We build floor-cleaning robots and need a direct-drive hub wheel with its motor and driver inside.
A wheel that fails in a home brings the whole robot back to us, so it must last and be quick to fit.

1. Volume is 100,000 wheels a year. The robots sell at a middle price, so cost matters, but not above reliability.
2. The wheel mounts from one side, in our carrier's triangular pocket: 2.5 mm deep, flats 8.7 mm from the axis, corners on a 24.6 mm circle. Three M2.5 screws pass through the corners on a 17.5 mm circle.
3. Our four-contact plug enters parallel to the axle through a notch in one flat, centred 9.2 mm from the axis. It carries supply, ground and a two-wire serial link.
4. The wheel may be at most 80 mm in diameter and 35 mm wide from the pocket's floor, and weigh at most 300 g. Nothing may stand out beyond the mounting face.
5. The supply is a 14.4 V pack (16.8 V full), 3 A at most. We need 0.25 N m continuously at 100 rpm for no more than 7.2 W, 0.85 N m stalled for up to 5 s, and 210 rpm unloaded, which must give at least 0.7 m/s.
6. It carries 30 N, and takes 100 N knocks at door sills and 24 N sideways in a skid without bending.
7. It reports its angle and speed. Overheating must shut the motor off whatever the software does, and cutting the supply during braking must not harm the driver.
8. With the power off, a user can push the robot and the wheel rolls.
9. It runs indoors on damp floors, among hair, grit and diluted detergent.
10. It grips tile and low carpet. Our service desk must be able to change a worn tyre from the outside with a hand screwdriver, leaving the motor closed.

The designer's answer:

**What the floor asks of the wheel**

At 210 rpm, 0.7 m/s needs a tread of at least 64 mm, and the wheel well allows 80. I take 72.5 mm, which gives π × 0.0725 × 3.5 = 0.80 m/s. At that radius 0.25 N m is 6.9 N at the floor and 0.85 N m is 23 N.

The wheel hangs from one side, so position along the axle matters as much as force. A 100 N knock on the tread's inner edge acts about 23 mm from a wheel disc on the far side. A 24 N skid adds 24 × 36.25 = 870 N mm.

**Torque from an 8 mm stack**

With no gear, torque grows with the square of the air gap's radius. An inner rotor, with slots 11.5 mm deep inside a 30 mm radius, has its gap at about 18 mm. It needs a stack of 8 × (26.7/18)² = 17.6 mm, and only 15.7 mm lies between board and wheel disc, end turns included. An outer rotor puts the gap at 26.7 mm, and 8 mm of steel is enough.

The stator has 18 slots and the rotor 20 poles. That pairing gives 180 small cogging steps a turn, which helps the unpowered wheel to roll. Each tooth carries 66 turns of 0.4 mm wire, with six coils in series per phase. With about 1.0 T crest in the gap, flux linkage is 0.945 × 396 × 2 × 1.0 × 0.008 × 0.0267 / 10 = 0.016 Wb. Torque is then 1.5 × 10 × 0.016 × 1.15 A = 0.28 N m, and 0.91 N m at 3.8 A.

A phase has 6 × 0.288 = 1.73 ohm, so a cold stall at 3.8 A takes about 6.6 V of the 14.4/√3 = 8.3 V available. More turns would save current but use up that margin when hot. At 210 rpm the winding generates only 3.5 V, so the controller sets the top speed.

The laminations are 0.5 mm M400-50A, stamped with bonding varnish; at 35 Hz thinner sheet gains little. Glass-filled nylon insulators close the stack's ends and polyester film lines the slots.

**A turning shaft inside the stator**

A fixed axle would need bearings in a turning hub, inside a second, fixed tube for the stator. Bearing, two 1.5 mm walls and a 0.5 mm gap add up to an 18 mm bore, leaving 0.7 mm of steel beside the insulators' peg holes. I let the shaft turn instead. The base is then one A380 die casting, with its seats turned: stator outside on 17 mm, bearings inside.

Two sealed 685 bearings (5 × 11 × 5) stand 13.5 mm apart, with the tread's middle between them. A knock and a skid together, at the worse edge of the tread, load one bearing with (100 × 19 + 870)/13.5 = 205 N, under its static rating of about 280 N. The front outer ring is bonded against a shoulder and locates the wheel. The rear one slides under a wave washer. An M5 nut clamps both inner rings and a turned aluminium spacer against the shaft's collar.

**One steel cup for magnetism and strength**

An aluminium wheel with a steel ring would be two pieces and a joint. A cup drawn from 1.52 mm HC220Y, a sheet with a guaranteed yield of 220 MPa, does both jobs. Half a magnet's flux, 3.6 mm × 0.9 T over 1.52 mm, gives about 2.1 T, close to saturation; 1 mm sheet would have to carry 3.2 T. Twenty arc magnets, 1.5 mm thick, are glued in, spaced by a moulded nylon cage.

The shaft is cold headed from stainless 304. Its 15 mm flange and a lip rolled out to 14 mm grip the cup's floor on both sides, which spreads the wheel's moment. Drive torque goes from the magnets into the cup and outward to the tyre, never through the shaft.

**A tyre that holds and still comes off**

A bonded tread would hold, but could not be changed. The NBR tyre is moulded with a 59.3 mm bore and stretched over the 59.9 mm cup. That 1% presses with only about 12 N in all. Even with 30 N from the floor and a friction of 0.5, it passes 21 N, and a stall asks for 0.85/0.030 = 28 N.

So the inner cover drives it. Four keys on the cover stand in notches of the cup, and sixteen dogs enter flutes in the tyre, at under 2 N each. The outer cover clamps the other bead with three M2.5 screws. These stop on steel collars drawn from the cup, so the plastic cannot creep and loosen them.

The tread has two rows of 13 blocks, offset by half a pitch. Pockets behind the lugs let them give. Both covers are moulded in PC-ABS.

**Plug, driver and heat**

The driver is a 53 mm ring board, 1 mm thick, between the base's flange and the winding. Its socket rises through a curved window in one flat of the boss and stops 2 mm below the mounting face. Three Hall sensors on the board read the magnets' ends, which stand 2.6 mm from the board. All wiring is on the fixed side, so no cable twists.

A 5 s stall puts 1.5 × 3.8² × 1.73 × 5 = 187 J into 42 g of copper, a rise of about 12 °C on average and twice that in a phase stalled at its crest. Two temperature switches press on coils of different phases through soft pads, and either one turns the gate drivers off at 85 °C. A stall at the third phase's crest gives it four times the heat of either, so it needs a switch too, not yet in the model. A surge clamp holds the rail to at most 27.6 V, below the 30 V parts.

**Water and hair**

Two gaps run against the fixed base. Behind the nut, a 12 mm steel disc shields the front bearing. The larger gap is round the base's neck. An oiled felt ring in the inner cover rubs there with 0.4 mm of squeeze on the diameter. A rubber lip would seal better but drag more. Both covers squeeze the tyre's beads by 0.35 mm, and silicone fills the space round the socket's foot.

**Building and opening it**

Bearings and spacer go into the base, then the board, sealed from behind. The wound stator follows; its flat engages before three phase pins reach the board, where they are soldered through a window in the flange. The rotor slides on and is nutted, with a 4 mm hexagon key holding the shaft from outside. The inner cover snaps in, the tyre goes on from the outer side, and the outer cover closes the wheel.

To change a tyre, service removes three screws and that cover. The board, behind the bonded stator, is not a service part.

**Against the brief**

- Volume: dies and moulds suit 100,000 a year. Cost: not costed.
- Mounting: met if the casting holds 0.1 mm. The boss is at most 8.6 mm to its flats, in a pocket of 8.7, and 24.2 mm over its corners, in 24.6; the nut stays 0.7 mm below the face. Three screws and one plug fit it. Plug: centred at 9.25 mm, against 9.2; its fit must be checked on the buyer's drawing.
- Size: met, 72.5 mm by 31.5 mm of the 80 by 35 allowed.
- Mass: under 300 g on paper, but by only 7%, so the first complete wheels must be weighed. The pieces add up to an estimated 280 g.
- Torque: 0.28 and 0.91 N m by calculation, to be tested. At 80 °C, 0.85 N m takes 3.5 A in the winding, which needs 7.6 V of the 8.3 V and about 2.8 A of the 3 A supply, so a low pack gives less; the buyer must name its lowest voltage. Magnets at 80 °C too would need 3.2 A, and a stall from there trips the cut-off, so the steady temperature must be worked out and kept below about 60 °C.
- Power: copper loss of 3.4 W plus 2.6 W of output at 100 rpm is 6.0 W cold, and 6.9 W with the winding at 80 °C, before friction and electronics; to be tested against 7.2 W.
- Speed: 0.80 m/s at 210 rpm; to be tested with the felt's drag.
- 30 N load: met; even at the tread's edge it is under a third of the knock. The turning shaft sees 30 × 20/12.2 = 49 MPa reversed, against a fatigue limit of about 240, though its sharp corner at the collar needs a radius.
- Knock and skid: met on paper, to be tested. With the knock on the middle of the inner row, I estimate 88 MPa in the cup, and 132 MPa with a skid added. Both together on the tread's very edge reach about 160 MPa, against the sheet's yield of 220. DC01, with 140, could bend there, and a thicker floor would cost mass. HC220Y is harder to form, and its flux near saturation has to be tested. The shaft sees 2,870/12.2 = 235 MPa at that edge load, above annealed 304, and relies on hardening from heading. Its drawing asks for a proof stress of at least 450 MPa in the 5 mm journal, as stainless screws of class 70 have, because the nut's pull adds to the bending; this is to be checked on headed samples.
- Angle and speed reports, thermal cut-off (third switch missing), supply cut in braking: provided for in the board's circuit, most of which is not drawn; to be tested.
- Rolling unpowered: no gear resists it; drag to be tested. Nothing holds the wheel on a slope either.
- Damp, hair and detergent: to be tested. Felt is not a watertight seal, so the board needs a coating, not yet specified.
- Grip: to be tested on tile and carpet.
- Life: not shown; the buyer must name the hours to test.
- Tyre change: met. One screwdriver is enough, and the cup keeps the motor closed while cover and tyre are off. Its floor has no windows: six of them would save 760 mm² × 1.52 mm of steel, about 9 g, but lie open to dust. A polyester disc closes each of the three screw holes from inside. The screws are 2.5 mm long and end 0.1 mm short of the disc; at 3 mm they would reach 0.4 mm past the floor, toward a winding 1 mm away. The four slots for the inner cover's hooks lie bare once the tyre is off, so each hook has a 7 mm tongue that covers its 5.6 mm slot from inside. The cover's spigot does the same for the notches of the keys. The gaps left there are 0.1 mm at most.

design.py (build123d, millimetres) builds the pieces and their assembly, and ends with product, the parts list, where each made piece names the folder of its shop programs. Its other words: bodies: what moves as one, the first standing still; joins: how the copies of a body hold; joints: a tree, each at 0 in the pose drawn; flexible: thin and springy; cables: drawn only; order: each copy with the way it comes from, and how far; show: about six seconds of the product at work; stands: false if it is held, hung or bolted down; mounted: what a wall, door or bench holds; set: formed after fitting; part_of: the larger machine; in_place: wound, tied or threaded where it sits; carries: the load of its use; yearly: how many are made in a year; spec: the ratings, loads, sizes and flows of such a product; drives: what moves each axis. Part 1 of 2:

FILE: design.py
"""Direct-drive servo hub wheel: an outer-rotor motor with its driver, inside a 72.5 mm tyre.

In every piece z is the axle and points to the mounting side. Levels (names ending in _Z) count from the tyre's face on that side.
"""
import math

from build123d import *


DRAFT = 1  # degrees, on moulded and cast faces
LEAD_IN = 0.3
GLUE = 0.03  # bond line

# Tyre, with the radii that it has on the wheel
TYRE_D = 72.5
TYRE_W = 23
ROW_GROOVE = 1.5  # between the two rows of blocks
BLOCKS = 13  # in a row; each has three lugs and a gap
LUG_PITCH = 360 / BLOCKS / 4
LUG_TIP = 2.7  # degrees
NOTCH_R = 34.85
ROOT_R = 33.4
BLOCK_FOOT = 10.8  # degrees from a block's middle
BLOCK_BLEND = 0.5
WIDE_POCKET = [(32.75, -1.55), (34.7, -1.25), (34.7, 1.25), (32.75, 1.55)]
NARROW_POCKET = [(32.6, 3.25), (34.6, 2.95), (34.4, 4.7), (32.4, 4.95)]
POCKET_CORNER = 0.35
POCKET_DEPTH = 6.5
SEAM_D = 63.8
TYRE_STRETCH = 0.6  # the moulded bore is this much under the cup
BEAD_SQUEEZE = 0.35  # under each cover's rim
FLUTES, FLUTE_W, FLUTE_R = 32, 3, 31.05  # between the ribs that grip the cup; a closed land of 0.8 lies outside them
FLUTE_END_Z = -17  # behind this the bore is a closed band
FLUTE_MOUTH, FLUTE_FLARE = 5.5, 2  # the ribs are pointed, so the dogs turn the tyre into line

# Base; its mounting face takes three M2.5 screws on a circle of 17.5
BOSS_Z = 5
NECK_Z = 2
NECK_D = 24.2
NECK_CHAMFER = 0.2  # lets the felt on
BOSS_FLAT, BOSS_BLEND = 8.4, 1.2
MOUNT_PCD, MOUNT_THREAD, MOUNT_DRILL = 17.5, 2.5, 2.05
MOUNT_TAPPED, MOUNT_DRILLED = 5.5, 7
RECESS_D = 12.4
SOCKET_ANGLE = -60
WINDOW_IN, WINDOW_OUT, WINDOW_HALF, WINDOW_CORNER = 7.35, 11.15, 25, 0.8
FLANGE_D, FLANGE_T, FLANGE_Z = 41, 1.5, -2.3
FLANGE_BACK_Z = FLANGE_Z - FLANGE_T
POST_R, POST_D, POST_H = 16.5, 4.8, 1.8  # three posts carry the board
POST_THREAD = 2
DAM_OUT, DAM_W, DAM_T, DAM_H = 13.6, 10.8, 1.3, 1.6  # a wall round the socket's foot; with the board it shuts the sealant in
SEALANT_RISE = 1  # up the window
ACCESS_IN, ACCESS_OUT, ACCESS_HALF, ACCESS_CORNER = 13, 17.5, 30, 1.5  # lets the soldering iron through to the terminals
TUBE_D, TUBE_FLAT, TUBE_DRAFT = 19, 7.45, 1.2  # the flat lets the socket pass
SEAT_D, KEY_FLAT = 17, 7  # the stator's seat
SHOULDER_D = 9.4  # between the bearings

# Motor: 18 slots, 20 poles
SLOTS, POLES = 18, 20
STATOR_D, YOKE_D = 53, 30
TOOTH_W, SHOE_W, SHOE_R = 3.2, 6.6, 25.4
SHEET, SHEETS = 0.5, 16
STACK = SHEET * SHEETS
STACK_Z = -11
STACK_BACK_Z = STACK_Z - STACK
TOOTH_PITCH = 360 / SLOTS
PEG_R, PEG_HOLE, PEG_D, PEG_H = 10.8, 2.2, 2.1, 2
PEG_TEETH = (4, 8, 15)  # unevenly spaced, so an insulator goes on one way only
YOKE_HOLE_R, YOKE_HOLE = 11.6, 3.2  # under the other teeth; they save weight
STATOR_BORE, STATOR_FLAT = SEAT_D + 2 * GLUE, KEY_FLAT + GLUE
INSULATOR_T, INSULATOR_H = 0.9, 2.6
INSULATOR_BORE = TUBE_D + 0.2
LINER, FILM = 0.15, 0.125  # the insulators overhang each slot by the room that its film liner takes
COIL_IN, COIL_OUT = 15.4, 25.2
COIL_SIDE, COIL_END = (0.8, 2.55), (1.2, 1.6)  # thickness of the winding at its inner and its outer end
WIRE_D = 0.44  # over the enamel
PHASE_TEETH = (6, 9, 12)  # where the three phases start; each has three coils there and three opposite
TERMINAL_TEETH, STAR_TOOTH = (8, 9, 10), 3
TERMINAL_R, TERMINAL_D, TERMINAL_L, TERMINAL_GRIP = 14.2, 0.8, 5.6, 2
TERMINAL_POST, TERMINAL_PRESS = 2.4, 0.04
TERMINAL_Z = STACK_Z + INSULATOR_H - TERMINAL_GRIP
AIR_GAP = 0.4
MAGNET_T, MAGNET_L, MAGNET_ARC = 1.5, 10, 15.4
MAGNET_R = STATOR_D / 2 + AIR_GAP
MAGNET_Z = STACK_BACK_Z - 0.2  # rear end; the front end reaches toward the Hall sensors
FINGER_W, FINGER_T, FINGER_H = 1.05, 1.2, 5
FINGER_TIP, FINGER_POINT = 0.5, 1  # leads the magnets in
CAGE_GLUE = 0.08  # bond line in the cup's drawn corner

# Rotor cup
CUP_T, CUP_CORNER = 1.52, 3.1  # the wall is the back iron, and the floor carries the wheel
CUP_IN = MAGNET_R + MAGNET_T + GLUE
CUP_OUT = CUP_IN + CUP_T
CUP_FLOOR_Z = -22.3
CUP_BACK_Z = CUP_FLOOR_Z - CUP_T
CLAMP_R, CLAMP_THREAD, CLAMP_COLLAR = 19.5, 2.5, 1.1  # drawn collars pass through the outer cover, so its screws tighten on steel
CLAMP_PINCH = 0.04  # the heads press the cover by this much before they stop on the collars
WELL_Z = CUP_BACK_Z - CLAMP_COLLAR - CLAMP_PINCH
HOLE_SEAL_D, HOLE_SEAL_T = 7, 0.1  # a disc shuts each screw hole from inside
CATCH_W, CATCH_H, CATCH_CORNER, CATCH_Z = 5.6, 1.8, 0.4, -6.4  # slots for the inner cover's hooks
KEYWAY_W, KEYWAY_L, KEYWAY_MOUTH, KEYWAY_FLARE = 2.2, 3.7, 4.2, 1  # notches in the rim, for its keys
KEYWAY_AT = 9.5  # beside each slot, so that one slide punches both

# Covers
WALL = 1.3
COVER_BORE = NECK_D + 0.6
RIM_R = SEAM_D / 2 - 0.05
CENTRE_R, PANEL_R, BEAD_IN, BEAD_OUT = 17.5, 27.4, 28.6, 30.5
CENTRE_Z, PANEL_Z, BEAD_Z = 1, 1.5, 0.6
SPIGOT_L, SPIGOT_PRESS = 4, 0.1  # interference on the diameter
HOOKS, HOOK_W, HOOK_T, HOOK_L, HOOK_SLIT = 4, 7, 1.1, 7.4, 1  # each tongue also shuts its slot in the cup from inside
BARB, BARB_W = 0.4, 5
HOOK_PLAY = 0.2  # lets the barbs drop in; the tyre's bead takes it up
KEY_W, KEY_L, KEY_TIP, KEY_POINT = KEYWAY_W - 0.2, 3.5, 0.6, 0.8  # one key beside each hook; the spigot is longer, and shuts the notches from inside
DOGS, DOG_R, DOG_W, DOG_T, DOG_H = FLUTES // 2, CUP_OUT + 0.1, FLUTE_W - 0.2, 1, 6
DOG_TIP, DOG_POINT = 0.5, 1.8  # the hooks are longer, and centre the cover first
FELT_D, FELT_T, FELT_SQUEEZE = 31, 1.5, 0.4  # on the diameter; soft felt, oiled once it is glued in
RIBS, RIB_W, RIB_END = 6, 0.95, 24  # the outer cover's ribs end at this radius
OUTER_Z = -26.5
WELL_D, CLAMP_HOLE, COVER_SCREW_L = 7.2, 4.3, 2.5  # the screws end within the cup's floor

# Shaft and its two 685 bearings
SHAFT_D, SHAFT_PITCH = 5, 0.8
JOURNAL_D = SHAFT_D - 0.005
BEARING_D, BEARING_W, INNER_RING_D, OUTER_RING_D = 11, 5, 6.9, 9.4
FRONT_SEAT_D, REAR_SEAT_D = BEARING_D + 0.02, BEARING_D + 0.01  # the front ring is bonded against its shoulder and locates the wheel; the rear one slides
RECESS_Z = -1.5
FRONT_BEARING_Z = RECESS_Z - BEARING_W
TUBE_END_Z = STACK_BACK_Z - 1
REAR_BEARING_Z = TUBE_END_Z + BEARING_W  # its front face
COLLAR_D = 6.8
SHAFT_FLANGE_D, SHAFT_FLANGE_T = 15, 1.5  # flange and rolled lip spread the wheel's moment over the cup's floor
TAIL_D, RIVET_D, RIVET_H = 11, 14, 0.7
HOLLOW_D, HOLLOW_Z = 9.4, CUP_BACK_Z + 0.2  # the tail ends in a thin lip, which an orbital riveter rolls over
HEX_AF, HEX_DEPTH = 4, 2  # a key holds the shaft here while the nut is tightened
SPACER_L = FRONT_BEARING_Z - REAR_BEARING_Z
SPACER_D, SPACER_BORE, SPACER_NOSE = 8.8, 5.1, 1.5
WAVE_OD, WAVE_ID, WAVE_T, WAVE_H = 10.7, 8.6, 0.15, 0.5  # 0.8 high when free; it preloads both bearings
SHIM_D, SHIM_T = 7, 0.5
SHIELD_D, SHIELD_BORE, SHIELD_T = RECESS_D - 0.4, 5.1, 0.61
NUT_AF, NUT_H = 8, 4.7
NUT_Z = RECESS_Z + SHIM_T + SHIELD_T
SHAFT_TIP_Z = NUT_Z + NUT_H
THREAD_END_Z = NUT_Z - SHAFT_PITCH
THREAD_BLANK_D = SHAFT_D - 0.65 * SHAFT_PITCH

# Driver board
BOARD_D, BOARD_T, BOARD_HOLE = 53, 1, 2.2
BOARD_ROOM = 0.2  # round the base's tube
BOARD_FLAT = TUBE_FLAT + BOARD_ROOM
BOARD_Z = FLANGE_BACK_Z - POST_H
BOARD_BACK_Z = BOARD_Z - BOARD_T
TERMINAL_HOLE = 1.2
FILL_R, FILL_HOLE = 12.4, 1.5  # the sealant is injected here, from the board's back
HALL_R, HALL_ANGLE = 24.2, 9
SWITCH_W, SWITCH_L, SWITCH_H = 1.6, 2.9, 1.1  # SOT-23-5
SWITCH_R, SWITCH_TEETH = 21, (14, 15)  # over coils of two phases, so one of them feels any current
PAD_W, PAD_T = 3, 1.25  # squeezed to 1

# Socket
SOCKET_Z = 3
SOCKET_IN, SOCKET_OUT, SOCKET_W = 7.7, 10.8, 4.4
SOCKET_BAR = [(SOCKET_IN, -3), (8.35, -3.3), (8.35, 3.3), (SOCKET_IN, 3)]
LATCH_R, LATCH_AT, LATCH_L, LATCH_T = 9.25, 3.25, 1.5, 0.75
CODING_R, CODINGS = 8.55, [(-1.3, 1), (0, 0.7), (1.3, 1)]  # place and width
CONTACTS, CONTACT_PITCH, CONTACT_R = 4, 1, 10.05
CONTACT_D, CONTACT_HOLE, CONTACT_CAVITY = 0.4, 0.5, 0.7
SOCKET_DEPTH = 4
SOCKET_FOOT_IN = 9  # the foot stands back, so the sealant runs all round it

ON_FLOOR = (Align.CENTER, Align.CENTER, Align.MIN)
HANGING = (Align.CENTER, Align.CENTER, Align.MAX)


def polar(radius, angle):
    return radius * math.cos(math.radians(angle)), radius * math.sin(math.radians(angle))


def lean(height, angle=DRAFT):
    return height * math.tan(math.radians(angle))


def drill_point(diameter, angle=140):
    return diameter / 2 / math.tan(math.radians(angle / 2))


def outline(corners, plane=Plane.XZ):
    """A closed sketch through (a, b) or (a, b, corner radius); on Plane.XZ these are radius and level."""
    with BuildSketch(plane) as sketch:
        with BuildLine():
            Polyline(*[corner[:2] for corner in corners], close=True)
        make_face()
        for a, b, radius in (corner for corner in corners if len(corner) == 3):
            fillet(sketch.vertices().sort_by_distance((a, b, 0))[0], radius)
    return sketch.sketch


def sector(inner, outer, half_angle, plane=Plane.XY, corner=0):
    """A part of a ring, lying about the plane's x axis."""
    with BuildSketch(plane) as sketch:
        Circle(outer)
        Circle(inner, mode=Mode.SUBTRACT)
        Polygon((0, 0), polar(2 * outer, -half_angle), polar(2 * outer, half_angle), align=None, mode=Mode.INTERSECT)
        if corner:
            fillet(sketch.vertices(), corner)
    return sketch.sketch


def flatted_circle(diameter, flat, level=0):
    """A circle with one flat, which looks toward the socket."""
    with BuildSketch(turned(SOCKET_ANGLE, level)) as sketch:
        Circle(diameter / 2)
        with Locations((flat, 0)):
            Rectangle(diameter, diameter, align=(Align.MIN, Align.CENTER), mode=Mode.SUBTRACT)
    return sketch.sketch


def turned(angle, level=0):
    """The plane across the axle at a level, with its x axis at an angle."""
    return Plane(origin=(0, 0, level), x_dir=(*polar(1, angle), 0), z_dir=(0, 0, 1))


def ring(outer, bore, height):
    with BuildPart() as plain:
        with BuildSketch():
            Circle(outer / 2)
            Circle(bore / 2, mode=Mode.SUBTRACT)
        extrude(amount=height)
    return plain.part


def unstretched(radius):
    """Where a radius of the fitted tyre lies as moulded; the rubber keeps its section while the cup stretches it."""
    return math.sqrt(radius**2 - CUP_OUT**2 + (CUP_OUT - TYRE_STRETCH / 2) ** 2)


def tread_row(plane):
    """One row of blocks, each of three lugs and blended into the carcass."""
    corners = [(ROOT_R - 0.5, -BLOCK_FOOT)]
    for lug in (-LUG_PITCH, 0, LUG_PITCH):
        corners += [(NOTCH_R, lug - LUG_PITCH / 2), (TYRE_D / 2, lug - LUG_TIP / 2), (TYRE_D / 2, lug + LUG_TIP / 2)]
    corners += [(NOTCH_R, 1.5 * LUG_PITCH), (ROOT_R - 0.5, BLOCK_FOOT)]
    with BuildSketch(plane) as row:
        Circle(unstretched(ROOT_R))
        with PolarLocations(0, BLOCKS):
            Polygon(*[polar(unstretched(radius), angle) for radius, angle in corners], align=None)
        fillet([corner for corner in row.vertices() if math.hypot(corner.X, corner.Y) < ROOT_R], BLOCK_BLEND)
    return row.sketch


def pocket_pins():
    """The three pockets of one block, rising from z = 0."""
    with BuildPart() as pins:
        for pocket in (WIDE_POCKET, NARROW_POCKET, [(a, -b) for a, b in reversed(NARROW_POCKET)]):
            extrude(outline([(unstretched(a), b) for a, b in pocket], Plane.XY), amount=POCKET_DEPTH, taper=DRAFT / 2)
        fillet([edge for edge in pins.edges() if edge.length > POCKET_DEPTH - 0.1], POCKET_CORNER)
    return pins.part


def both_sides(half, middle=0):
    """The corners of an upright outline that is symmetric about a middle, from those of one side."""
    return [(middle + way * across, *rest) for way in (1, -1) for across, *rest in half[::way]]


def flute():
    """One blind flute with its flared mouth, about the x axis."""
    bead_z = BEAD_SQUEEZE - WALL
    with BuildPart() as groove:
        extrude(outline(both_sides([(FLUTE_W / 2, FLUTE_END_Z), (FLUTE_W / 2, bead_z - FLUTE_FLARE), (FLUTE_MOUTH / 2, bead_z)]), Plane.YZ.offset(CUP_IN + 0.5)), amount=FLUTE_W, dir=(1, 0, 0))
        Cylinder(unstretched(FLUTE_R), TYRE_W, align=HANGING, mode=Mode.INTERSECT)
    return groove.part


def make_tyre():  # all of it as moulded: on the cup its tread grows to TYRE_D and its rebates to SEAM_D
    bore, seam, rebate, pins = unstretched(CUP_OUT), unstretched(SEAM_D / 2), WALL - BEAD_SQUEEZE, pocket_pins()
    with BuildPart() as tyre:
        Cylinder(unstretched(ROOT_R), TYRE_W, align=HANGING)
        for face in (-turned(-90), turned(-90 + 2 * LUG_PITCH, -TYRE_W)):  # each block faces a gap in the other row
            extrude(tread_row(face), amount=(TYRE_W - ROW_GROOVE) / 2, dir=face.z_dir)
            with Locations(face), PolarLocations(0, BLOCKS):  # the pockets let each lug give
                add(pins, mode=Mode.SUBTRACT)
        revolve(outline([(0, 0), (seam, 0), (seam, -rebate), (bore + 0.6, -rebate), (bore, -rebate - 1),
                         (bore, rebate - TYRE_W), (seam, rebate - TYRE_W), (seam, -TYRE_W), (0, -TYRE_W)]), Axis.Z, mode=Mode.SUBTRACT)
        with PolarLocations(0, FLUTES):
            add(flute(), mode=Mode.SUBTRACT)
    return tyre.part


def hook():
    """A springy tongue in place of a piece of the spigot, about the x axis; it covers a slot of the rotor cup from inside."""
    back, tip = CUP_IN - 0.05, -WALL - HOOK_L
    with BuildPart() as tongue:
        revolve(outline([(back, -WALL), (back, tip), (back - HOOK_T + lean(HOOK_L, DRAFT / 2), tip), (back - HOOK_T, -WALL)]), Axis.Z)
        extrude(hook_room(HOOK_W), amount=-HOOK_L, taper=DRAFT, mode=Mode.INTERSECT)
    return tongue.part


def barb():
    """The catch on a tongue's back, narrow enough for the cup's slot, about the x axis."""
    root, catch_z = CUP_IN - 0.35, CATCH_Z - HOOK_PLAY
    with BuildPart() as catch:
        revolve(outline([(root, catch_z), (CUP_IN + BARB, catch_z), (CUP_IN + BARB, catch_z - 0.15), (root, CATCH_Z - CATCH_H)]), Axis.Z)
        extrude(hook_room(BARB_W), amount=-HOOK_L, taper=DRAFT, mode=Mode.INTERSECT)
    return catch.part


def hook_room(width):
    with BuildSketch(Plane.XY.offset(-WALL)) as room:
        with Locations((CUP_IN, 0)):
            Rectangle(4 * WALL, width)
    return room.sketch


def hook_notch():
    with BuildPart() as notch:
        extrude(hook_room(HOOK_W + 2 * HOOK_SLIT), amount=-HOOK_L, taper=-DRAFT)
    return notch.part


def key():
    """A pointed rib on the spigot, beside the hook on the x axis. It stands on the cup's rim until the hooks face their slots."""
    tip, root, end = -WALL - KEY_L, CUP_IN - WALL / 2, CUP_OUT - 0.1
    side = [(KEY_TIP / 2, tip), (KEY_W / 2 - lean(KEY_L, DRAFT / 2), tip + KEY_POINT), (KEY_W / 2, -WALL)]
    with BuildPart() as rib:
        extrude(outline(both_sides(side, KEYWAY_AT), Plane.YZ), amount=RIM_R, dir=(1, 0, 0))
        revolve(outline([(root, -WALL), (end, -WALL), (end - lean(KEY_L), tip), (root, tip)]), Axis.Z, mode=Mode.INTERSECT)
    return rib.part


def dog():
    """A pointed finger that lies outside the cup, in a flute of the tyre, about the x axis."""
    draft = 2 * lean(DOG_H - DOG_POINT, DRAFT / 2)
    with BuildPart() as finger:
        for depth, thickness, width in ((0, DOG_T, DOG_W), (DOG_H - DOG_POINT, DOG_T - draft, DOG_W - draft), (DOG_H, DOG_T - 1.5 * draft, DOG_TIP)):
            with BuildSketch(Plane.XY.offset(-WALL - depth)):
                with Locations((DOG_R + DOG_T / 2, 0)):
                    Rectangle(thickness, width)
        loft(ruled=True)
    return finger.part


def make_inner_cover():
    spigot, tip = CUP_IN + SPIGOT_PRESS / 2, -WALL - SPIGOT_L
    pocket_z, pocket_r = CENTRE_Z - WALL, FELT_D / 2
    with BuildPart() as cover:
        revolve(outline([
            (COVER_BORE / 2, CENTRE_Z), (CENTRE_R - 0.2, CENTRE_Z), (CENTRE_R + 0.1, PANEL_Z, 0.5),  # sunk centre
            (PANEL_R - 0.05, PANEL_Z, 0.6), (PANEL_R, 0), (BEAD_IN, 0),  # raised panel and groove
            (BEAD_IN + 0.05, BEAD_Z, 0.5), (BEAD_OUT - 0.05, BEAD_Z, 0.5), (BEAD_OUT, 0),  # bead
            (RIM_R - lean(WALL), 0, 0.2), (RIM_R, -WALL),  # rim, which lies in the tyre's rebate
            (spigot, -WALL), (spigot, tip + 2 * LEAD_IN), (spigot - LEAD_IN, tip), (spigot - WALL + 0.1, tip),  # spigot
            (spigot - WALL, -WALL - 0.2, 0.6), (PANEL_R - WALL, PANEL_Z - WALL - 0.6), (PANEL_R - WALL - 0.05, PANEL_Z - WALL, 0.4),
            (pocket_r + 1.2, PANEL_Z - WALL, 0.4), (pocket_r + 1.1, pocket_z - FELT_T),  # wall round the felt
            (pocket_r + 0.15, pocket_z - FELT_T), (pocket_r, pocket_z), (COVER_BORE / 2 + LEAD_IN, pocket_z), (COVER_BORE / 2 + lean(WALL), pocket_z + LEAD_IN)]), Axis.Z)
        with BuildSketch(Plane.XY.offset(PANEL_Z - WALL)):
            with PolarLocations(pocket_r + 0.6, 2 * RIBS):
                Rectangle(PANEL_R - pocket_r - 1.2, RIB_W, align=(Align.MIN, Align.CENTER))
        extrude(amount=-0.8, taper=DRAFT)
        with PolarLocations(0, HOOKS):
            add(hook_notch(), mode=Mode.SUBTRACT)
            add(hook())
            add(barb())
            add(key())
        with PolarLocations(0, DOGS, 180 / DOGS):  # the cup drives the cover by the keys, and the cover the tyre by the dogs
            add(dog())
    return cover.part


def make_outer_cover():  # it only clamps the tyre's bead, and fits in each of its three positions
    rim_z, inside_z, slope = WALL - TYRE_W, OUTER_Z + WALL, -TYRE_W - OUTER_Z
    with BuildPart() as cover:
        revolve(outline([(0, OUTER_Z), (BEAD_OUT - slope, OUTER_Z, 3), (BEAD_OUT, -TYRE_W, 0.8), (RIM_R - lean(WALL), -TYRE_W, 0.2), (RIM_R, rim_z),
                         (CUP_OUT, rim_z), (CUP_OUT - slope, inside_z, 1.7), (0, inside_z)]), Axis.Z)
        with BuildSketch(Plane.XY.offset(inside_z)):  # ribs and screw bosses lie on the cup's floor
            with PolarLocations(RIVET_D / 2 + 1, RIBS):
                Rectangle(RIB_END - RIVET_D / 2 - 1, RIB_W, align=(Align.MIN, Align.CENTER))
            with PolarLocations(CLAMP_R, 3):
                Circle(WELL_D / 2 + WALL)
        extrude(amount=CUP_BACK_Z - inside_z)
        with BuildSketch(Plane.XY.offset(OUTER_Z)):
            with PolarLocations(CLAMP_R, 3):
                Circle(WELL_D / 2)
        extrude(amount=WELL_Z - OUTER_Z, taper=2 * DRAFT, mode=Mode.SUBTRACT)
        with Locations((0, 0, CUP_BACK_Z)), PolarLocations(CLAMP_R, 3):
            CounterSinkHole(CLAMP_HOLE / 2, CLAMP_HOLE / 2 + LEAD_IN, counter_sink_angle=90)
    return cover.part


def boss_flat():
    """What one flat of the triangular boss takes from the neck, about the x axis; its ends curve round into the corners."""
    height, foot = BOSS_Z + 1 - NECK_Z, BOSS_FLAT + lean(BOSS_Z - NECK_Z, 3)
    end = math.sqrt((NECK_D / 2) ** 2 - foot**2) - BOSS_BLEND / 3
    back, along = polar(3, 60)
    side = [(foot, end, BOSS_BLEND), (foot - back, end + along), (NECK_D, end + along)]
    with BuildPart() as flat:
        extrude(outline([*side, *[(x, -y, *radius) for x, y, *radius in reversed(side)]], Plane.XY.offset(NECK_Z)), amount=height, dir=(-lean(1, 3), 0, 1))
    return flat.part


def cast_stud(diameter, length, draft):
    """A tapered stud on the flange's back, with a fillet at its root."""
    radius, end = diameter / 2, FLANGE_BACK_Z - length
    with BuildPart() as stud:
        revolve(outline([(0, FLANGE_BACK_Z + 0.5), (radius + 1, FLANGE_BACK_Z + 0.5), (radius + 1, FLANGE_BACK_Z), (radius, FLANGE_BACK_Z, 0.6),
                         (radius - lean(length, draft), end), (0, end)]), Axis.Z)
    return stud.part


def tube_flat():
    return Plane(origin=(*polar(TUBE_FLAT, SOCKET_ANGLE), FLANGE_BACK_Z), z_dir=(*polar(1, SOCKET_ANGLE), -lean(1, TUBE_DRAFT)))


def base_tube():
    """The cast tube from the flange to the stator's shoulder."""
    with BuildPart() as tube:
        add(cast_stud(TUBE_D, FLANGE_BACK_Z - STACK_Z, TUBE_DRAFT))
        split(bisect_by=tube_flat(), keep=Keep.BOTTOM)
    return tube.part


def board_post():
    return cast_stud(POST_D, POST_H, 5)


def socket_window():
    """The curved window for the socket, through boss, neck and flange."""
    with BuildPart() as window:
        extrude(sector(WINDOW_IN, WINDOW_OUT, WINDOW_HALF, turned(SOCKET_ANGLE, BOSS_Z + 1), WINDOW_CORNER), amount=FLANGE_BACK_Z - BOSS_Z - 1, taper=0.8 * DRAFT)
    return window.part


def dam_block(margin, height, draft):
    """The room round the socket's foot, grown by a margin; it hangs from the flange's back and starts inside the tube."""
    with BuildPart() as block:
        with BuildSketch(turned(SOCKET_ANGLE, FLANGE_BACK_Z)) as plan:
            with Locations((DAM_OUT + margin, 0)):
                Rectangle(DAM_OUT + margin - RECESS_D / 2, DAM_W + 2 * margin, align=(Align.MAX, Align.CENTER))
            fillet(plan.vertices().group_by(Axis.X)[-1], 1 + margin)
        extrude(amount=-height, taper=draft)
    return block.part


def dam():
    with BuildPart() as wall:
        add(dam_block(DAM_T, DAM_H, 4))
        add(dam_block(0, POST_H, -4), mode=Mode.SUBTRACT)
    return wall.part


def access_window():
    with BuildPart() as window:
        extrude(sector(ACCESS_IN, ACCESS_OUT, ACCESS_HALF, turned(TERMINAL_TEETH[1] * TOOTH_PITCH, FLANGE_BACK_Z), ACCESS_CORNER), amount=2 * FLANGE_T, taper=-4)
    return window.part


def make_base():
    rear_shoulder_z = REAR_BEARING_Z + WAVE_H
    with BuildPart() as base:
        revolve(outline([(0, BOSS_Z), (NECK_D / 2 - NECK_CHAMFER, BOSS_Z), (NECK_D / 2, BOSS_Z - NECK_CHAMFER), (NECK_D / 2, FLANGE_Z, 0.5),
                         (FLANGE_D / 2 - LEAD_IN, FLANGE_Z), (FLANGE_D / 2, FLANGE_Z - LEAD_IN), (FLANGE_D / 2, FLANGE_BACK_Z), (0, FLANGE_BACK_Z)]), Axis.Z)
        with PolarLocations(0, 3, SOCKET_ANGLE):  # three flats leave the triangular boss
            add(boss_flat(), mode=Mode.SUBTRACT)
        add(base_tube())
        with Locations((0, 0, STACK_Z)):
            Cylinder(SEAT_D / 2, STACK_Z - TUBE_END_Z, align=HANGING)
        chamfer(base.edges().sort_by(Axis.Z)[0], LEAD_IN)
        with Locations(turned(SOCKET_ANGLE, STACK_Z).location * Pos(KEY_FLAT, 0)):  # the flat that keys the stator
            Box(SEAT_D, SEAT_D, STACK_Z - TUBE_END_Z, align=(Align.MIN, Align.CENTER, Align.MAX), mode=Mode.SUBTRACT)
        with PolarLocations(POST_R, 3):
            add(board_post())
        add(dam())
        add(socket_window(), mode=Mode.SUBTRACT)
        add(access_window(), mode=Mode.SUBTRACT)
        revolve(outline([
            (0, BOSS_Z), (RECESS_D / 2, BOSS_Z), (RECESS_D / 2, RECESS_Z),  # recess for the nut
            (FRONT_SEAT_D / 2 + LEAD_IN, RECESS_Z), (FRONT_SEAT_D / 2, RECESS_Z - LEAD_IN), (FRONT_SEAT_D / 2, FRONT_BEARING_Z),
            (SHOULDER_D / 2, FRONT_BEARING_Z), (SHOULDER_D / 2, rear_shoulder_z), (REAR_SEAT_D / 2, rear_shoulder_z),
            (REAR_SEAT_D / 2, TUBE_END_Z + LEAD_IN), (REAR_SEAT_D / 2 + LEAD_IN, TUBE_END_Z), (0, TUBE_END_Z)]), Axis.Z, mode=Mode.SUBTRACT)
        with Locations((0, 0, BOSS_Z)), PolarLocations(MOUNT_PCD / 2, 3):
            Hole(MOUNT_THREAD / 2, MOUNT_TAPPED)
            Hole(MOUNT_DRILL / 2, MOUNT_DRILLED)
            with Locations((0, 0, -MOUNT_DRILLED)):
                Cone(0, MOUNT_DRILL / 2, drill_point(MOUNT_DRILL), align=HANGING, mode=Mode.SUBTRACT)
        with PolarLocations(POST_R, 3):
            Hole(POST_THREAD / 2, -BOARD_Z)
    return base.part


def cup_section(inner, outer, top):
    """Half the section of a drawn cup whose corner has the same centre as the rotor cup's."""
    centre_r, centre_z = CUP_IN - CUP_CORNER, CUP_FLOOR_Z + CUP_CORNER
    return outline([(0, centre_z - inner + centre_r), (inner, centre_z - inner + centre_r, inner - centre_r), (inner, top),
                    (outer, top), (outer, centre_z - outer + centre_r, outer - centre_r), (0, centre_z - outer + centre_r)])


def catch_corners():
    """A hook's slot in the cup's wall: across, level and corner radius."""
    return both_sides([(CATCH_W / 2, CATCH_Z - CATCH_H, CATCH_CORNER), (CATCH_W / 2, CATCH_Z, CATCH_CORNER)])


def keyway_corners():
    """A key's flared notch in the cup's rim: across, level and corner radius."""
    return both_sides([(KEYWAY_W / 2, -WALL - KEYWAY_L, CATCH_CORNER), (KEYWAY_W / 2, -WALL - KEYWAY_FLARE, CATCH_CORNER), (KEYWAY_MOUTH / 2, -WALL), (KEYWAY_MOUTH / 2, 0)], KEYWAY_AT)


def make_rotor_cup():
    with BuildPart() as cup:
        revolve(cup_section(CUP_IN, CUP_OUT, -WALL), Axis.Z)
        Hole(TAIL_D / 2, -OUTER_Z)
        with Locations((0, 0, CUP_BACK_Z)), PolarLocations(CLAMP_R, 3):
            Cylinder((CLAMP_THREAD + CUP_T) / 2, CLAMP_COLLAR, align=HANGING)
        with PolarLocations(CLAMP_R, 3):
            Hole(CLAMP_THREAD / 2, -OUTER_Z)
        for angle in range(0, 360, 360 // HOOKS):
            for corners in (catch_corners(), keyway_corners()):
                extrude(outline(corners, Plane.YZ.rotated((0, 0, angle))), amount=TYRE_D / 2, dir=(*polar(1, angle), 0), mode=Mode.SUBTRACT)
    return cup.part


def shaft_shank():
    """Radius and level of the shaft's corners, from the threaded tip to the flange's back."""
    flange_z, journal_z = CUP_FLOOR_Z + SHAFT_FLANGE_T, THREAD_END_Z - SHAFT_PITCH
    return [(0, SHAFT_TIP_Z), (SHAFT_D / 2 - 0.4, SHAFT_TIP_Z), (SHAFT_D / 2, SHAFT_TIP_Z - 0.4), (SHAFT_D / 2, THREAD_END_Z),
            (THREAD_BLANK_D / 2, THREAD_END_Z), (THREAD_BLANK_D / 2, journal_z), (JOURNAL_D / 2, journal_z - 0.5), (JOURNAL_D / 2, TUBE_END_Z),
            (COLLAR_D / 2, TUBE_END_Z), (COLLAR_D / 2, flange_z), (SHAFT_FLANGE_D / 2, flange_z, 0.3), (SHAFT_FLANGE_D / 2, CUP_FLOOR_Z, 0.3), (TAIL_D / 2, CUP_FLOOR_Z)]


def hex_socket():
    with BuildPart() as socket:
        with BuildSketch(Plane.XY.offset(HOLLOW_Z)):
            RegularPolygon(HEX_AF / 2, 6, major_radius=False)
        extrude(amount=HEX_DEPTH)
    return socket.part


def make_shaft():  # drawn with its lip rolled over the cup
    lip_z = CUP_BACK_Z - RIVET_H
    with BuildPart() as shaft:
        revolve(outline(shaft_shank() + [(TAIL_D / 2, CUP_BACK_Z), (RIVET_D / 2, CUP_BACK_Z), (RIVET_D / 2, lip_z, 0.3),
                                         (HOLLOW_D / 2, lip_z, RIVET_H), (HOLLOW_D / 2, HOLLOW_Z), (0, HOLLOW_Z)]), Axis.Z)
        add(hex_socket(), mode=Mode.SUBTRACT)
    return shaft.part


def spacer_corners():
    """The spacer's outside: its noses bear on the inner rings, its belly centres it in the base until the shaft is in."""
    belly = SPACER_NOSE + (SPACER_D - COLLAR_D) / 2
    return [(COLLAR_D / 2, SPACER_L), (COLLAR_D / 2, SPACER_L - SPACER_NOSE), (SPACER_D / 2, SPACER_L - belly), (SPACER_D / 2, belly), (COLLAR_D / 2, SPACER_NOSE), (COLLAR_D / 2, 0)]


def make_spacer():
    bore = SPACER_BORE / 2
    with BuildPart() as spacer:
        revolve(outline(spacer_corners() + [(bore + LEAD_IN, 0), (bore, LEAD_IN), (bore, SPACER_L - LEAD_IN), (bore + LEAD_IN, SPACER_L)]), Axis.Z)
    return spacer.part


def stator_star(overhang):
    """Yoke, teeth and pole shoes, grown into the slots by an overhang."""
    with BuildSketch() as star:
        Circle(YOKE_D / 2 + overhang)
        with PolarLocations(0, SLOTS):
            Rectangle(SHOE_R, TOOTH_W + 2 * overhang, align=(Align.MIN, Align.CENTER))
        with PolarLocations(SHOE_R - overhang, SLOTS):
            Rectangle(STATOR_D / 2 - SHOE_R + overhang, SHOE_W, align=(Align.MIN, Align.CENTER))
        Circle(STATOR_D / 2, mode=Mode.INTERSECT)
        fillet([corner for corner in star.vertices() if math.hypot(corner.X, corner.Y) < STATOR_D / 2 - 0.1], SHEET / 2 - overhang / 2)
    return star.sketch


def on_teeth(radius, teeth):
    return [polar(radius, tooth * TOOTH_PITCH) for tooth in teeth]


def terminal_places():
    """The three phases, then the star point."""
    return on_teeth(TERMINAL_R, (*TERMINAL_TEETH, STAR_TOOTH))


def make_lamination():
    with BuildPart() as lamination:
        extrude(stator_star(0), amount=SHEET)
        extrude(flatted_circle(STATOR_BORE, STATOR_FLAT), amount=SHEET, mode=Mode.SUBTRACT)
        with Locations(*on_teeth(PEG_R, PEG_TEETH)):
            Hole(PEG_HOLE / 2)
        with Locations(*on_teeth(YOKE_HOLE_R, [tooth for tooth in range(SLOTS) if tooth not in PEG_TEETH])):
            Hole(YOKE_HOLE / 2)
    return lamination.part


def make_insulator():  # one on each end of the stack
    posts, wall = (*TERMINAL_TEETH, STAR_TOOTH), INSULATOR_T + 0.05
    with BuildPart() as insulator:
        extrude(stator_star(LINER), amount=INSULATOR_T)
        Hole(INSULATOR_BORE / 2)
        with BuildSketch(Plane.XY.offset(INSULATOR_T)):
            Circle(INSULATOR_BORE / 2 + wall)  # the wires between coil groups are laid round this collar
            Circle(INSULATOR_BORE / 2, mode=Mode.SUBTRACT)
            with PolarLocations(SHOE_R - LINER, SLOTS):  # lips keep the wire out of the air gap
                Rectangle(wall, SHOE_W - 1, align=(Align.MIN, Align.CENTER))
            with Locations(*[Rot(0, 0, tooth * TOOTH_PITCH) * Pos(COIL_IN, 0) for tooth in range(SLOTS) if tooth not in posts]):  # cheeks; the wires pass between them
                Rectangle(wall, TOOTH_W, align=(Align.MAX, Align.CENTER))
            with Locations(*terminal_places()):
                Circle(TERMINAL_POST / 2)
        extrude(amount=INSULATOR_H - INSULATOR_T, taper=DRAFT)
        with Locations((0, 0, INSULATOR_H)), Locations(*terminal_places()):
            CounterSinkHole((TERMINAL_D - TERMINAL_PRESS) / 2, TERMINAL_D / 2 + 0.15, TERMINAL_GRIP, 60)
        with BuildSketch():
            with Locations(*on_teeth(PEG_R, PEG_TEETH)):
                Circle(PEG_D / 2)
        extrude(amount=-PEG_H)
        chamfer(insulator.edges().group_by(Axis.Z)[0], LEAD_IN)
    return insulator.part


def cage_finger():
    """It stands between two magnets, about the x axis."""
    draft = 2 * lean(FINGER_H - FINGER_POINT, DRAFT * 0.6)
    with BuildPart() as finger:
        for height, thickness, width in ((0, FINGER_T, FINGER_W), (FINGER_H - FINGER_POINT, FINGER_T - draft, FINGER_W - draft), (FINGER_H, FINGER_T - 2 * draft, FINGER_TIP)):
            with BuildSketch(Plane.XY.offset(MAGNET_Z + height)):
                with Locations((MAGNET_R + MAGNET_T / 2, 0)):
                    Rectangle(thickness, width)
        loft(ruled=True)
    return finger.part


def make_magnet_cage():  # spaces the magnets and gives them their shoulder
    outer, corner_z = CUP_IN - CAGE_GLUE, CUP_FLOOR_Z + CUP_CORNER
    with BuildPart() as cage:
        revolve(outline([(0, CUP_FLOOR_Z + CAGE_GLUE), (outer, CUP_FLOOR_Z + CAGE_GLUE, CUP_CORNER - CAGE_GLUE), (outer, -WALL), (0, -WALL)]), Axis.Z)
        split(bisect_by=Plane.XY.offset(MAGNET_Z), keep=Keep.BOTTOM)
        with Locations((0, 0, MAGNET_Z)):
            Cone(MAGNET_R + lean(CUP_CORNER), MAGNET_R, MAGNET_Z - CUP_FLOOR_Z, align=HANGING, mode=Mode.SUBTRACT)
        split(bisect_by=Plane.XY.offset(corner_z - 1.6))
        with PolarLocations(0, POLES, 180 / POLES):
            add(cage_finger())
    return cage.part


def make_felt_ring():
    return ring(FELT_D, NECK_D - FELT_SQUEEZE, FELT_T)


def make_dust_shield():
    return ring(SHIELD_D, SHIELD_BORE, SHIELD_T)


def contact_places():
    return [turned(SOCKET_ANGLE).from_local_coords((CONTACT_R, (k - (CONTACTS - 1) / 2) * CONTACT_PITCH)) for k in range(CONTACTS)]


def make_board():
    with BuildPart() as board:
        Cylinder(BOARD_D / 2, BOARD_T, align=ON_FLOOR)
        extrude(flatted_circle(TUBE_D + 2 * BOARD_ROOM, BOARD_FLAT), amount=BOARD_T, mode=Mode.SUBTRACT)
        with PolarLocations(POST_R, 3):
            Hole(BOARD_HOLE / 2)
        with Locations(*contact_places()):
            Hole(CONTACT_HOLE / 2)
        with Locations(*terminal_places()):
            Hole(TERMINAL_HOLE / 2)
        with Locations(polar(FILL_R, SOCKET_ANGLE)):
            Hole(FILL_HOLE / 2)
    return board.part


# Bought parts


def make_magnet():
    with BuildPart() as magnet:
        extrude(sector(MAGNET_R, MAGNET_R + MAGNET_T, MAGNET_ARC / 2), amount=MAGNET_L)
    return magnet.part


def make_coil():
    width, height = TOOTH_W + 2 * LINER, STACK + 2 * INSULATOR_T
    with BuildPart() as coil:
        for radius, side, end in zip((COIL_IN, COIL_OUT), COIL_SIDE, COIL_END):
            with BuildSketch(Plane.YZ.offset(radius)):
                RectangleRounded(width + 2 * side, height + 2 * end, (side + end) / 2 + 0.3)
        loft(ruled=True)
        Box(STATOR_D, width, height, mode=Mode.SUBTRACT)
    return coil.part


def slot_side(offset, corner):
    """One side of the slot that lies about the x axis, moved off the steel by an offset: floor, flank and the back of the shoe."""
    tooth, flank = turned(TOOTH_PITCH / 2), -TOOTH_W / 2 - offset
    cos, sin = polar(1, TOOTH_PITCH / 2)
    floor, shoe, tip = [tuple(tooth.from_local_coords(place))[:2] for place in (((YOKE_D / 2 + offset + flank * sin) / cos, flank), (SHOE_R - offset, flank), (SHOE_R - offset, -SHOE_W / 2))]
    return [(*floor, corner), (*shoe, corner), tip]


def make_slot_liner():  # cut from the reel and folded as it is pushed in; the insulators shut it in
    side = [*slot_side(LINER - FILM, SHEET / 2), *reversed(slot_side(LINER, SHEET / 2 - FILM))]
    with BuildPart() as liner:
        extrude(outline([*side, *[(x, -y, *radius) for x, y, *radius in reversed(side)]], Plane.XY), amount=STACK, dir=(0, 0, 1))
    return liner.part


def make_terminal():  # its point finds the hole in the board
    radius, point_l = TERMINAL_D / 2, 0.6
    with BuildPart() as terminal:
        revolve(outline([(0, 0), (radius - 0.1, 0), (radius, 0.1), (radius, TERMINAL_L - point_l), (0.1, TERMINAL_L), (0, TERMINAL_L)]), Axis.Z)
    return terminal.part


def make_socket():
    with BuildPart() as socket:
        with BuildSketch(turned(SOCKET_ANGLE, BOARD_Z)):
            Polygon(*SOCKET_BAR, align=None)
            with Locations((SOCKET_IN, 0)):
                Rectangle(SOCKET_OUT - SOCKET_IN, SOCKET_W, align=(Align.MIN, Align.CENTER))
            with Locations((LATCH_R, 0)):
                Rectangle(LATCH_L, 2 * LATCH_AT + LATCH_T)
            Circle(SOCKET_OUT, mode=Mode.INTERSECT)
        extrude(amount=SOCKET_Z - BOARD_Z)
        with BuildSketch(turned(SOCKET_ANGLE, SOCKET_Z)):
            slit = LATCH_AT - (LATCH_T + SOCKET_W) / 2
            with Locations((LATCH_R, 0)), GridLocations(0, SOCKET_W + slit, 1, 2):  # slits free the two latches
                Rectangle(LATCH_L, slit)
            for across, width in CODINGS:  # these key the plug
                with Locations((CODING_R, across)):
                    RectangleRounded(1.1, width, 0.2)
            with Locations((CONTACT_R, 0)), GridLocations(0, CONTACT_PITCH, 1, CONTACTS):
                RectangleRounded(CONTACT_CAVITY, CONTACT_CAVITY, 0.15)
        extrude(amount=-SOCKET_DEPTH, mode=Mode.SUBTRACT)
        with Locations(turned(SOCKET_ANGLE, BOARD_Z)):
            Box(2 * SOCKET_FOOT_IN, DAM_W, POST_H, align=ON_FLOOR, mode=Mode.SUBTRACT)
        with Locations(*contact_places()):
            Hole(CONTACT_D / 2, -BOARD_Z)
    return socket.part


def make_sealant():  # paste, injected through the board until it fills the dam and rises in the window
    with BuildPart() as sealant:
        add(dam_block(0, POST_H, -4))
        split(bisect_by=tube_flat())
        add(split(socket_window(), Plane.XY.offset(FLANGE_BACK_Z + SEALANT_RISE), Keep.BOTTOM, mode=Mode.PRIVATE))
        with Locations((*polar(FILL_R, SOCKET_ANGLE), BOARD_BACK_Z)):
            Cylinder(FILL_HOLE / 2, BOARD_T, align=ON_FLOOR)
        add(make_socket(), mode=Mode.SUBTRACT)
        with Locations(*contact_places()):
            Hole(CONTACT_D / 2 + 0.1, -BOARD_Z)
    return sealant.part


def make_contact():
    with BuildPart() as contact:
        Cylinder(CONTACT_D / 2, SOCKET_Z - 1.5 - BOARD_BACK_Z + 0.8, align=ON_FLOOR)
    return contact.part


def make_block(width, length, height):
    with BuildPart() as block:
        Box(width, length, height, align=ON_FLOOR)
    return block.part


def make_inner_ring():
    with BuildPart() as inner:
        add(ring(INNER_RING_D, SHAFT_D, BEARING_W))
        chamfer(inner.edges().filter_by(GeomType.CIRCLE).group_by(SortBy.RADIUS)[0], 0.15)
    return inner.part


def make_outer_ring():
    seal, lip, outer = OUTER_RING_D / 2, INNER_RING_D / 2 + 0.05, BEARING_D / 2
    with BuildPart() as bearing:
        revolve(outline([(lip, 0.3), (seal, 0.3), (seal, 0), (outer, 0, 0.2), (outer, BEARING_W, 0.2), (seal, BEARING_W), (seal, BEARING_W - 0.3), (lip, BEARING_W - 0.3)]), Axis.Z)
    return bearing.part


def make_wave_washer():  # three waves, at its working height
    wave = (WAVE_H - WAVE_T) / 2
    rims = [Edge.make_spline([(*polar(d / 2, a), wave + wave * math.cos(math.radians(3 * a))) for a in range(0, 360, 10)], periodic=True) for d in (WAVE_ID, WAVE_OD)]
    with BuildPart() as washer:
        extrude(Face.make_surface_from_curves(*rims), amount=WAVE_T, dir=(0, 0, 1))
    return washer.part


def make_nut():
    with BuildPart() as nut:
        with BuildSketch():
            RegularPolygon(NUT_AF / 2, 6, major_radius=False)
            Circle(SHAFT_D / 2, mode=Mode.SUBTRACT)
        extrude(amount=NUT_H)
    return nut.part


def cross_screw(diameter, length, head):
    """A screw with a cross recess; head lists the corners of its head, from under its rim to its top."""
    radius, top = diameter / 2, head[-1][1]
    with BuildPart() as screw:
        revolve(outline([(0, -length), (radius - 0.25, -length), (radius, 0.25 - length), (radius, 0), *head, (0, top)]), Axis.Z)
        with BuildSketch(Plane.XY.offset(top)):
            Rectangle(diameter, 0.45)
            Rectangle(0.45, diameter)
        extrude(amount=-1, mode=Mode.SUBTRACT)
    return screw.part


def make_board_screw():  # ISO 7045 M2 x 4
    return cross_screw(POST_THREAD, 4, [(2, 0), (2, 1.6, 0.9)])


def make_hole_seal():
    with BuildPart() as seal:
        Cylinder(HOLE_SEAL_D / 2, HOLE_SEAL_T, align=ON_FLOOR)
    return seal.part


def make_cover_screw():  # M2.5 x 2.5 with a washer head of 6.5
    return cross_screw(CLAMP_THREAD, COVER_SCREW_L, [(3.25, 0), (3.25, 0.6), (2.25, 0.6), (2.25, 1.5, 0.7)])


AXLE = Location((0, 0, unstretched(TYRE_D / 2)), (90, 0, 0))
FRONT, REAR = [0, -1, 0], [0, 1, 0]


def at(level=0, angle=0, radius=0, flipped=False):
    """A place in the wheel: along the axle, round it and out from it."""
    return AXLE * Rot(0, 0, angle) * Pos(radius, 0, level) * Rot(180 * flipped, 0, 0)

if __name__ == "__main__":
    lamination, insulator, coil, magnet, contact = make_lamination(), make_insulator(), make_coil(), make_magnet(), make_contact()
    inner_ring, outer_ring, board_screw, cover_screw = make_inner_ring(), make_outer_ring(), make_board_screw(), make_cover_screw()
    liner, terminal, switch, pad = make_slot_liner(), make_terminal(), make_block(SWITCH_W, SWITCH_L, SWITCH_H), make_block(PAD_W, PAD_W, PAD_T)
    hole_seal = make_hole_seal()
    assembly = Compound(children=[
        at() * make_base(),  # Base-1
        *[at(STACK_Z - (k + 1) * SHEET) * lamination for k in range(SHEETS)],  # Stator lamination
        *[at(STACK_BACK_Z, (k + 0.5) * TOOTH_PITCH) * liner for k in range(SLOTS)],  # Slot liner
        at(STACK_Z) * insulator,  # Insulator-1
        at(STACK_BACK_Z, 2 * SOCKET_ANGLE, flipped=True) * insulator,  # Insulator-2
        *[at(TERMINAL_Z) * Pos(place) * terminal for place in terminal_places()],  # Terminal pin
        *[at(STACK_Z - STACK / 2, k * TOOTH_PITCH) * coil for k in range(SLOTS)],  # Coil
        at(BOARD_BACK_Z) * make_board(),  # Driver board-1
        at() * make_socket(),  # Socket-1
        *[at(BOARD_BACK_Z - 0.8) * Pos(place) * contact for place in contact_places()],  # Socket contact
        *[at(BOARD_BACK_Z, tooth * TOOTH_PITCH, SWITCH_R, flipped=True) * switch for tooth in SWITCH_TEETH],  # Temperature switch
        *[at(BOARD_BACK_Z - SWITCH_H, tooth * TOOTH_PITCH, SWITCH_R, flipped=True) * pad for tooth in SWITCH_TEETH],  # Thermal pad
        *[at(BOARD_BACK_Z, 120 * k, POST_R, flipped=True) * board_screw for k in range(3)],  # Board screw
        at() * make_sealant(),  # Window sealant-1
        *[at(level) * outer_ring for level in (FRONT_BEARING_Z, TUBE_END_Z)],  # Bearing outer ring
        at(REAR_BEARING_Z) * make_wave_washer(),  # Wave washer-1
        *[at(level) * inner_ring for level in (FRONT_BEARING_Z, TUBE_END_Z)],  # Bearing inner ring
        at(REAR_BEARING_Z) * make_spacer(),  # Bearing spacer-1
        at() * make_shaft(),  # Shaft-1
        at(RECESS_Z) * ring(SHIM_D, SHAFT_D + 0.05, SHIM_T),  # Shim-1
        at(RECESS_Z + SHIM_T) * make_dust_shield(),  # Dust shield-1
        at(NUT_Z) * make_nut(),  # Nut-1
        at() * make_rotor_cup(),  # Rotor cup-1
        *[at(CUP_FLOOR_Z, 120 * k, CLAMP_R) * hole_seal for k in range(3)],  # Hole seal
        at() * make_magnet_cage(),  # Magnet cage-1
        *[at(MAGNET_Z, k * 360 / POLES) * magnet for k in range(0, POLES, 2)],  # Rotor magnet
        *[at(MAGNET_Z, k * 360 / POLES) * magnet for k in range(1, POLES, 2)],  # Reversed rotor magnet
        at() * make_inner_cover(),  # Inner cover-1
        at(CENTRE_Z - WALL - FELT_T) * make_felt_ring(),  # Felt ring-1
        at() * make_tyre(),  # Tyre-1
        at() * make_outer_cover(),  # Outer cover-1
        *[at(WELL_Z, 120 * k, CLAMP_R, flipped=True) * cover_screw for k in range(3)],  # Cover screw
    ])


def copies(name, count):
    return [f"{name}-{k + 1}" for k in range(count)]


def thread(male, diameter, pitch, start, end, place=(0, 0)):
    return {"male": male, "d": diameter, "pitch": pitch, "from": [*place, start], "to": [*place, end]}


def put(names, side, travel=30):
    return {"put": names if isinstance(names, list) else [names], "from": side, "travel": travel}


def point(radius, angle, level):
    return list(at(level, angle, radius).position)


def coil_top(tooth, radius=COIL_IN + 2):
    """The point on a coil's end turns, on the board's side."""
    share = (radius - COIL_IN) / (COIL_OUT - COIL_IN)
    return point(radius, tooth * TOOTH_PITCH, STACK_Z + INSULATOR_T + COIL_END[0] + share * (COIL_END[1] - COIL_END[0]))


def over_posts(radius, tooth, layer):
    """A point at the level where the wires' ends are wrapped round the terminal pins, and soldered."""
    return point(radius, tooth * TOOTH_PITCH, STACK_Z + INSULATOR_H + (layer + 1) * WIRE_D)


def in_channel(radius, tooth, layer):
    """A point between the insulator's collar and its cheeks; each phase has its own layer."""
    return point(radius, tooth * TOOTH_PITCH, STACK_Z + INSULATOR_T + (layer + 0.7) * WIRE_D * 1.1)


def coil_exit(tooth, side, layer):
    """The way from a coil's side inward between two cheeks."""
    return [in_channel(COIL_IN + 1.5, tooth + 0.4 * side, layer), *[in_channel(radius, tooth + side / 2, layer) for radius in (COIL_IN, TERMINAL_R - 1)]]


def round_collar(first, last, layer):
    """The way from one coil round the collar to a later one."""
    collar = INSULATOR_BORE / 2 + INSULATOR_T + WIRE_D
    return [*coil_exit(first, 1, layer), *[in_channel(collar, tooth, layer) for tooth in range(first + 2, last - 1)], *reversed(coil_exit(last, -1, layer))]


def to_terminal(coil, terminal, layer):
    """The way from a coil to a terminal pin, through the channel unless the pin stands on the same tooth."""
    side, channel = 1 if terminal > coil else -1, TERMINAL_R - 2
    if coil == terminal:
        return [coil_top(coil), over_posts(COIL_IN, terminal, layer), over_posts(TERMINAL_R, terminal, layer)]
    along = [in_channel(channel, tooth, layer) for tooth in range(coil + side, terminal, side)]
    return [*coil_exit(coil, side, layer), *along, over_posts(channel, terminal - 0.4 * side, layer), over_posts(TERMINAL_R, terminal, layer)]


def wire(*places):
    ways = [list((Vector(places[min(k + 1, len(places) - 1)]) - Vector(places[max(k - 1, 0)])).normalized()) for k in range(len(places))]
    return {"d": WIRE_D, "finish": "copper", "through": [["stator", place, way] for place, way in zip(places, ways)]}


LAMINATIONS, LINERS, COILS, TERMINALS = copies("Stator lamination", SHEETS), copies("Slot liner", SLOTS), copies("Coil", SLOTS), copies("Terminal pin", 4)
NORTH, SOUTH = copies("Rotor magnet", POLES // 2), copies("Reversed rotor magnet", POLES // 2)
SWITCHES, PADS = copies("Temperature switch", 2), copies("Thermal pad", 2)
HOLE_SEALS = copies("Hole seal", 3)
MAGNET = "neodymium arc magnet N42H, R28.4 x R26.9 x 10, 15.4 degrees, magnetised radially"
SOCKET = "board socket, 4 contacts at 1 mm, keyed and latching, 30 V 3 A"

product = {
    "name": "Direct-drive servo hub wheel",
    "yearly": 100000,
    "pieces": {
        "Base": {"folder": "base", "material": "aluminium A380", "finish": "aluminium",
                 "threads": [thread(False, MOUNT_THREAD, 0.45, BOSS_Z, BOSS_Z - MOUNT_TAPPED, polar(MOUNT_PCD / 2, 120 * k)) for k in range(3)]
                 + [thread(False, POST_THREAD, 0.4, BOARD_Z, FLANGE_Z, polar(POST_R, 120 * k)) for k in range(3)]},
        "Stator lamination": {"folder": "lamination", "material": "electrical steel M400-50A", "finish": "steel"},
        "Insulator": {"folder": "insulator", "material": "PA6-GF30", "finish": "#e6e0cc plastic"},
        "Driver board": {"folder": "board", "material": "FR4", "finish": "green"},
        "Bearing spacer": {"folder": "spacer", "material": "aluminium 6061-T6", "finish": "aluminium"},
        "Shaft": {"folder": "shaft", "material": "stainless steel 304", "finish": "stainless steel", "set": True,  # its drawing asks for a proof stress of at least 450 MPa in the journal
                  "threads": [thread(True, SHAFT_D, SHAFT_PITCH, SHAFT_TIP_Z, THREAD_END_Z)]},
        "Rotor cup": {"folder": "rotor_cup", "material": "steel HC220Y", "finish": "zinc steel"},
        "Magnet cage": {"folder": "magnet_cage", "material": "PA6-GF30", "finish": "black plastic"},
        "Inner cover": {"folder": "inner_cover", "material": "PC-ABS", "finish": "#3e3e3e plastic"},
        "Outer cover": {"folder": "outer_cover", "material": "PC-ABS", "finish": "#3e3e3e plastic"},
        "Dust shield": {"folder": "dust_shield", "material": "steel DC01", "finish": "blackened steel"},  # plated with black zinc
        "Felt ring": {"folder": "felt_ring", "material": "felt", "finish": "dark grey felt"},  # soft wool felt, SAE F-13, oiled
        "Tyre": {"folder": "tyre", "material": "rubber NBR", "finish": "#3a3a3a rubber"},
        "Coil": {"bought": "enamelled copper winding wire 0.4, class 155, 2.1 m (66 turns, 0.29 ohm)", "material": "copper", "finish": "copper", "grams": 2.35},
        "Slot liner": {"bought": "polyester slot insulation tape 8 x 0.125, class 155, 26 long", "material": "PET", "finish": "white plastic", "grams": 0.04},
        "Terminal pin": {"bought": "knurled coil-former pin 0.8 x 5.6, tinned", "material": "phosphor bronze", "finish": "tin", "grams": 0.02},
        "Rotor magnet": {"bought": f"{MAGNET}, north pole inside", "material": "neodymium", "finish": "nickel", "grams": 0.84},
        "Reversed rotor magnet": {"bought": f"{MAGNET}, south pole inside, marked", "material": "neodymium", "finish": "nickel", "grams": 0.84},
        "Socket": {"bought": SOCKET, "material": "PA6-GF30", "finish": "#2c2c2c plastic", "grams": 0.2},
        "Socket contact": {"bought": SOCKET, "material": "phosphor bronze", "finish": "gold", "grams": 0.01},
        "Temperature switch": {"bought": "MCP9501PT-085E temperature switch, SOT-23-5, open drain", "material": "epoxy", "finish": "black plastic", "grams": 0.02},
        "Thermal pad": {"bought": "self-adhesive thermal pad 3 x 3 x 1.25, 3 W/mK", "material": "silicone", "finish": "#8fb4d9 rubber", "grams": 0.03},
        "Window sealant": {"bought": "neutral-cure silicone sealant, black", "material": "silicone", "finish": "black rubber", "grams": 0.12},
        "Bearing outer ring": {"bought": "BEARING 685"},
        "Bearing inner ring": {"bought": "BEARING 685"},
        "Wave washer": {"bought": "wave spring washer for bearing 685, 10.7 x 8.6 x 0.15, free height 0.8, 10 N", "material": "spring steel", "finish": "bright steel", "grams": 0.04, "flexible": True},
        "Shim": {"bought": "shim ring 5 x 7 x 0.5, steel", "material": "steel strip, cold rolled", "finish": "steel", "grams": 0.07},
        "Nut": {"bought": "ISO4032 M5", "finish": "stainless steel"},
        "Board screw": {"bought": "ISO7045 M2x4"},
        "Hole seal": {"bought": "self-adhesive polyester disc 7 x 0.1, class 130", "material": "PET", "finish": "white plastic", "grams": 0.005},
        "Cover screw": {"bought": "washer-head screw M2.5 x 2.5, head 6.5, cross recess, with dry nylon locking patch", "material": "stainless steel 304", "finish": "stainless steel", "grams": 0.34,
                        "threads": [thread(True, CLAMP_THREAD, 0.45, 0, -COVER_SCREW_L)]},
    },
    "bodies": {
        "stator": ["Base-1"],
        "wheel": ["Rotor cup-1", *HOLE_SEALS, "Shaft-1", "Magnet cage-1", *NORTH, *SOUTH, *copies("Bearing inner ring", 2), "Bearing spacer-1", "Shim-1", "Dust shield-1", "Nut-1",
                  "Inner cover-1", "Felt ring-1", "Tyre-1", "Outer cover-1", *copies("Cover screw", 3)],
    },
    "joins": [
        *[[a, b, "glue"] for a, b in zip(LAMINATIONS, LAMINATIONS[1:])],  # bonding varnish
        *[[name, "Base-1", "glue"] for name in LAMINATIONS],
        *[[name, insulator, "tie"] for name in COILS for insulator in copies("Insulator", 2)],  # wound round them and varnished
        *[[name, coil, "glue"] for name, coil in zip(LINERS, COILS)],  # by the winding's varnish
        *[[name, "Insulator-1", "press"] for name in TERMINALS],
        ["Bearing outer ring-1", "Base-1", "glue"],  # retaining compound
        *[[pad, switch, "glue"] for pad, switch in zip(PADS, SWITCHES)],
        ["Window sealant-1", "Base-1", "glue"],
        ["Nut-1", "Shaft-1", "glue"],  # thread locker, on the nut and the board's screws only
        *[[name, "Base-1", "glue"] for name in copies("Board screw", 3)],
        *[[name, "Driver board-1", "solder"] for name in SWITCHES + copies("Socket contact", CONTACTS)],
        *[[name, "Driver board-1", "solder"] for name in TERMINALS[:3]],  # from the front, through the flange, once the stator is on
        *[[name, "Socket-1", "press"] for name in copies("Socket contact", CONTACTS)],
        ["Shaft-1", "Rotor cup-1", "stake"],
        *[[name, "Rotor cup-1", "glue"] for name in ["Magnet cage-1", *HOLE_SEALS, *NORTH, *SOUTH]],
        ["Inner cover-1", "Rotor cup-1", "press"],  # the spigot only centres it; the hooks hold it
        ["Inner cover-1", "Rotor cup-1", "snap"],
        ["Felt ring-1", "Inner cover-1", "glue"],
        ["Tyre-1", "Rotor cup-1", "press"],  # stretched on, shut in by both covers and driven by the inner cover's dogs
    ],
    "joints": [{"name": "wheel", "type": "hinge", "on": "stator", "moves": "wheel", "at": point(0, 0, -TYRE_W / 2), "axis": REAR}],
    # The controller limits the speed to 210 rpm, the supply to 3 A and a stall to 5 s.
    "drives": [{"joint": "wheel", "by": ["Stator lamination-8", "Rotor magnet-1"], "rated": 0.25, "peak": 0.85, "speed": 1260, "brake": False}],
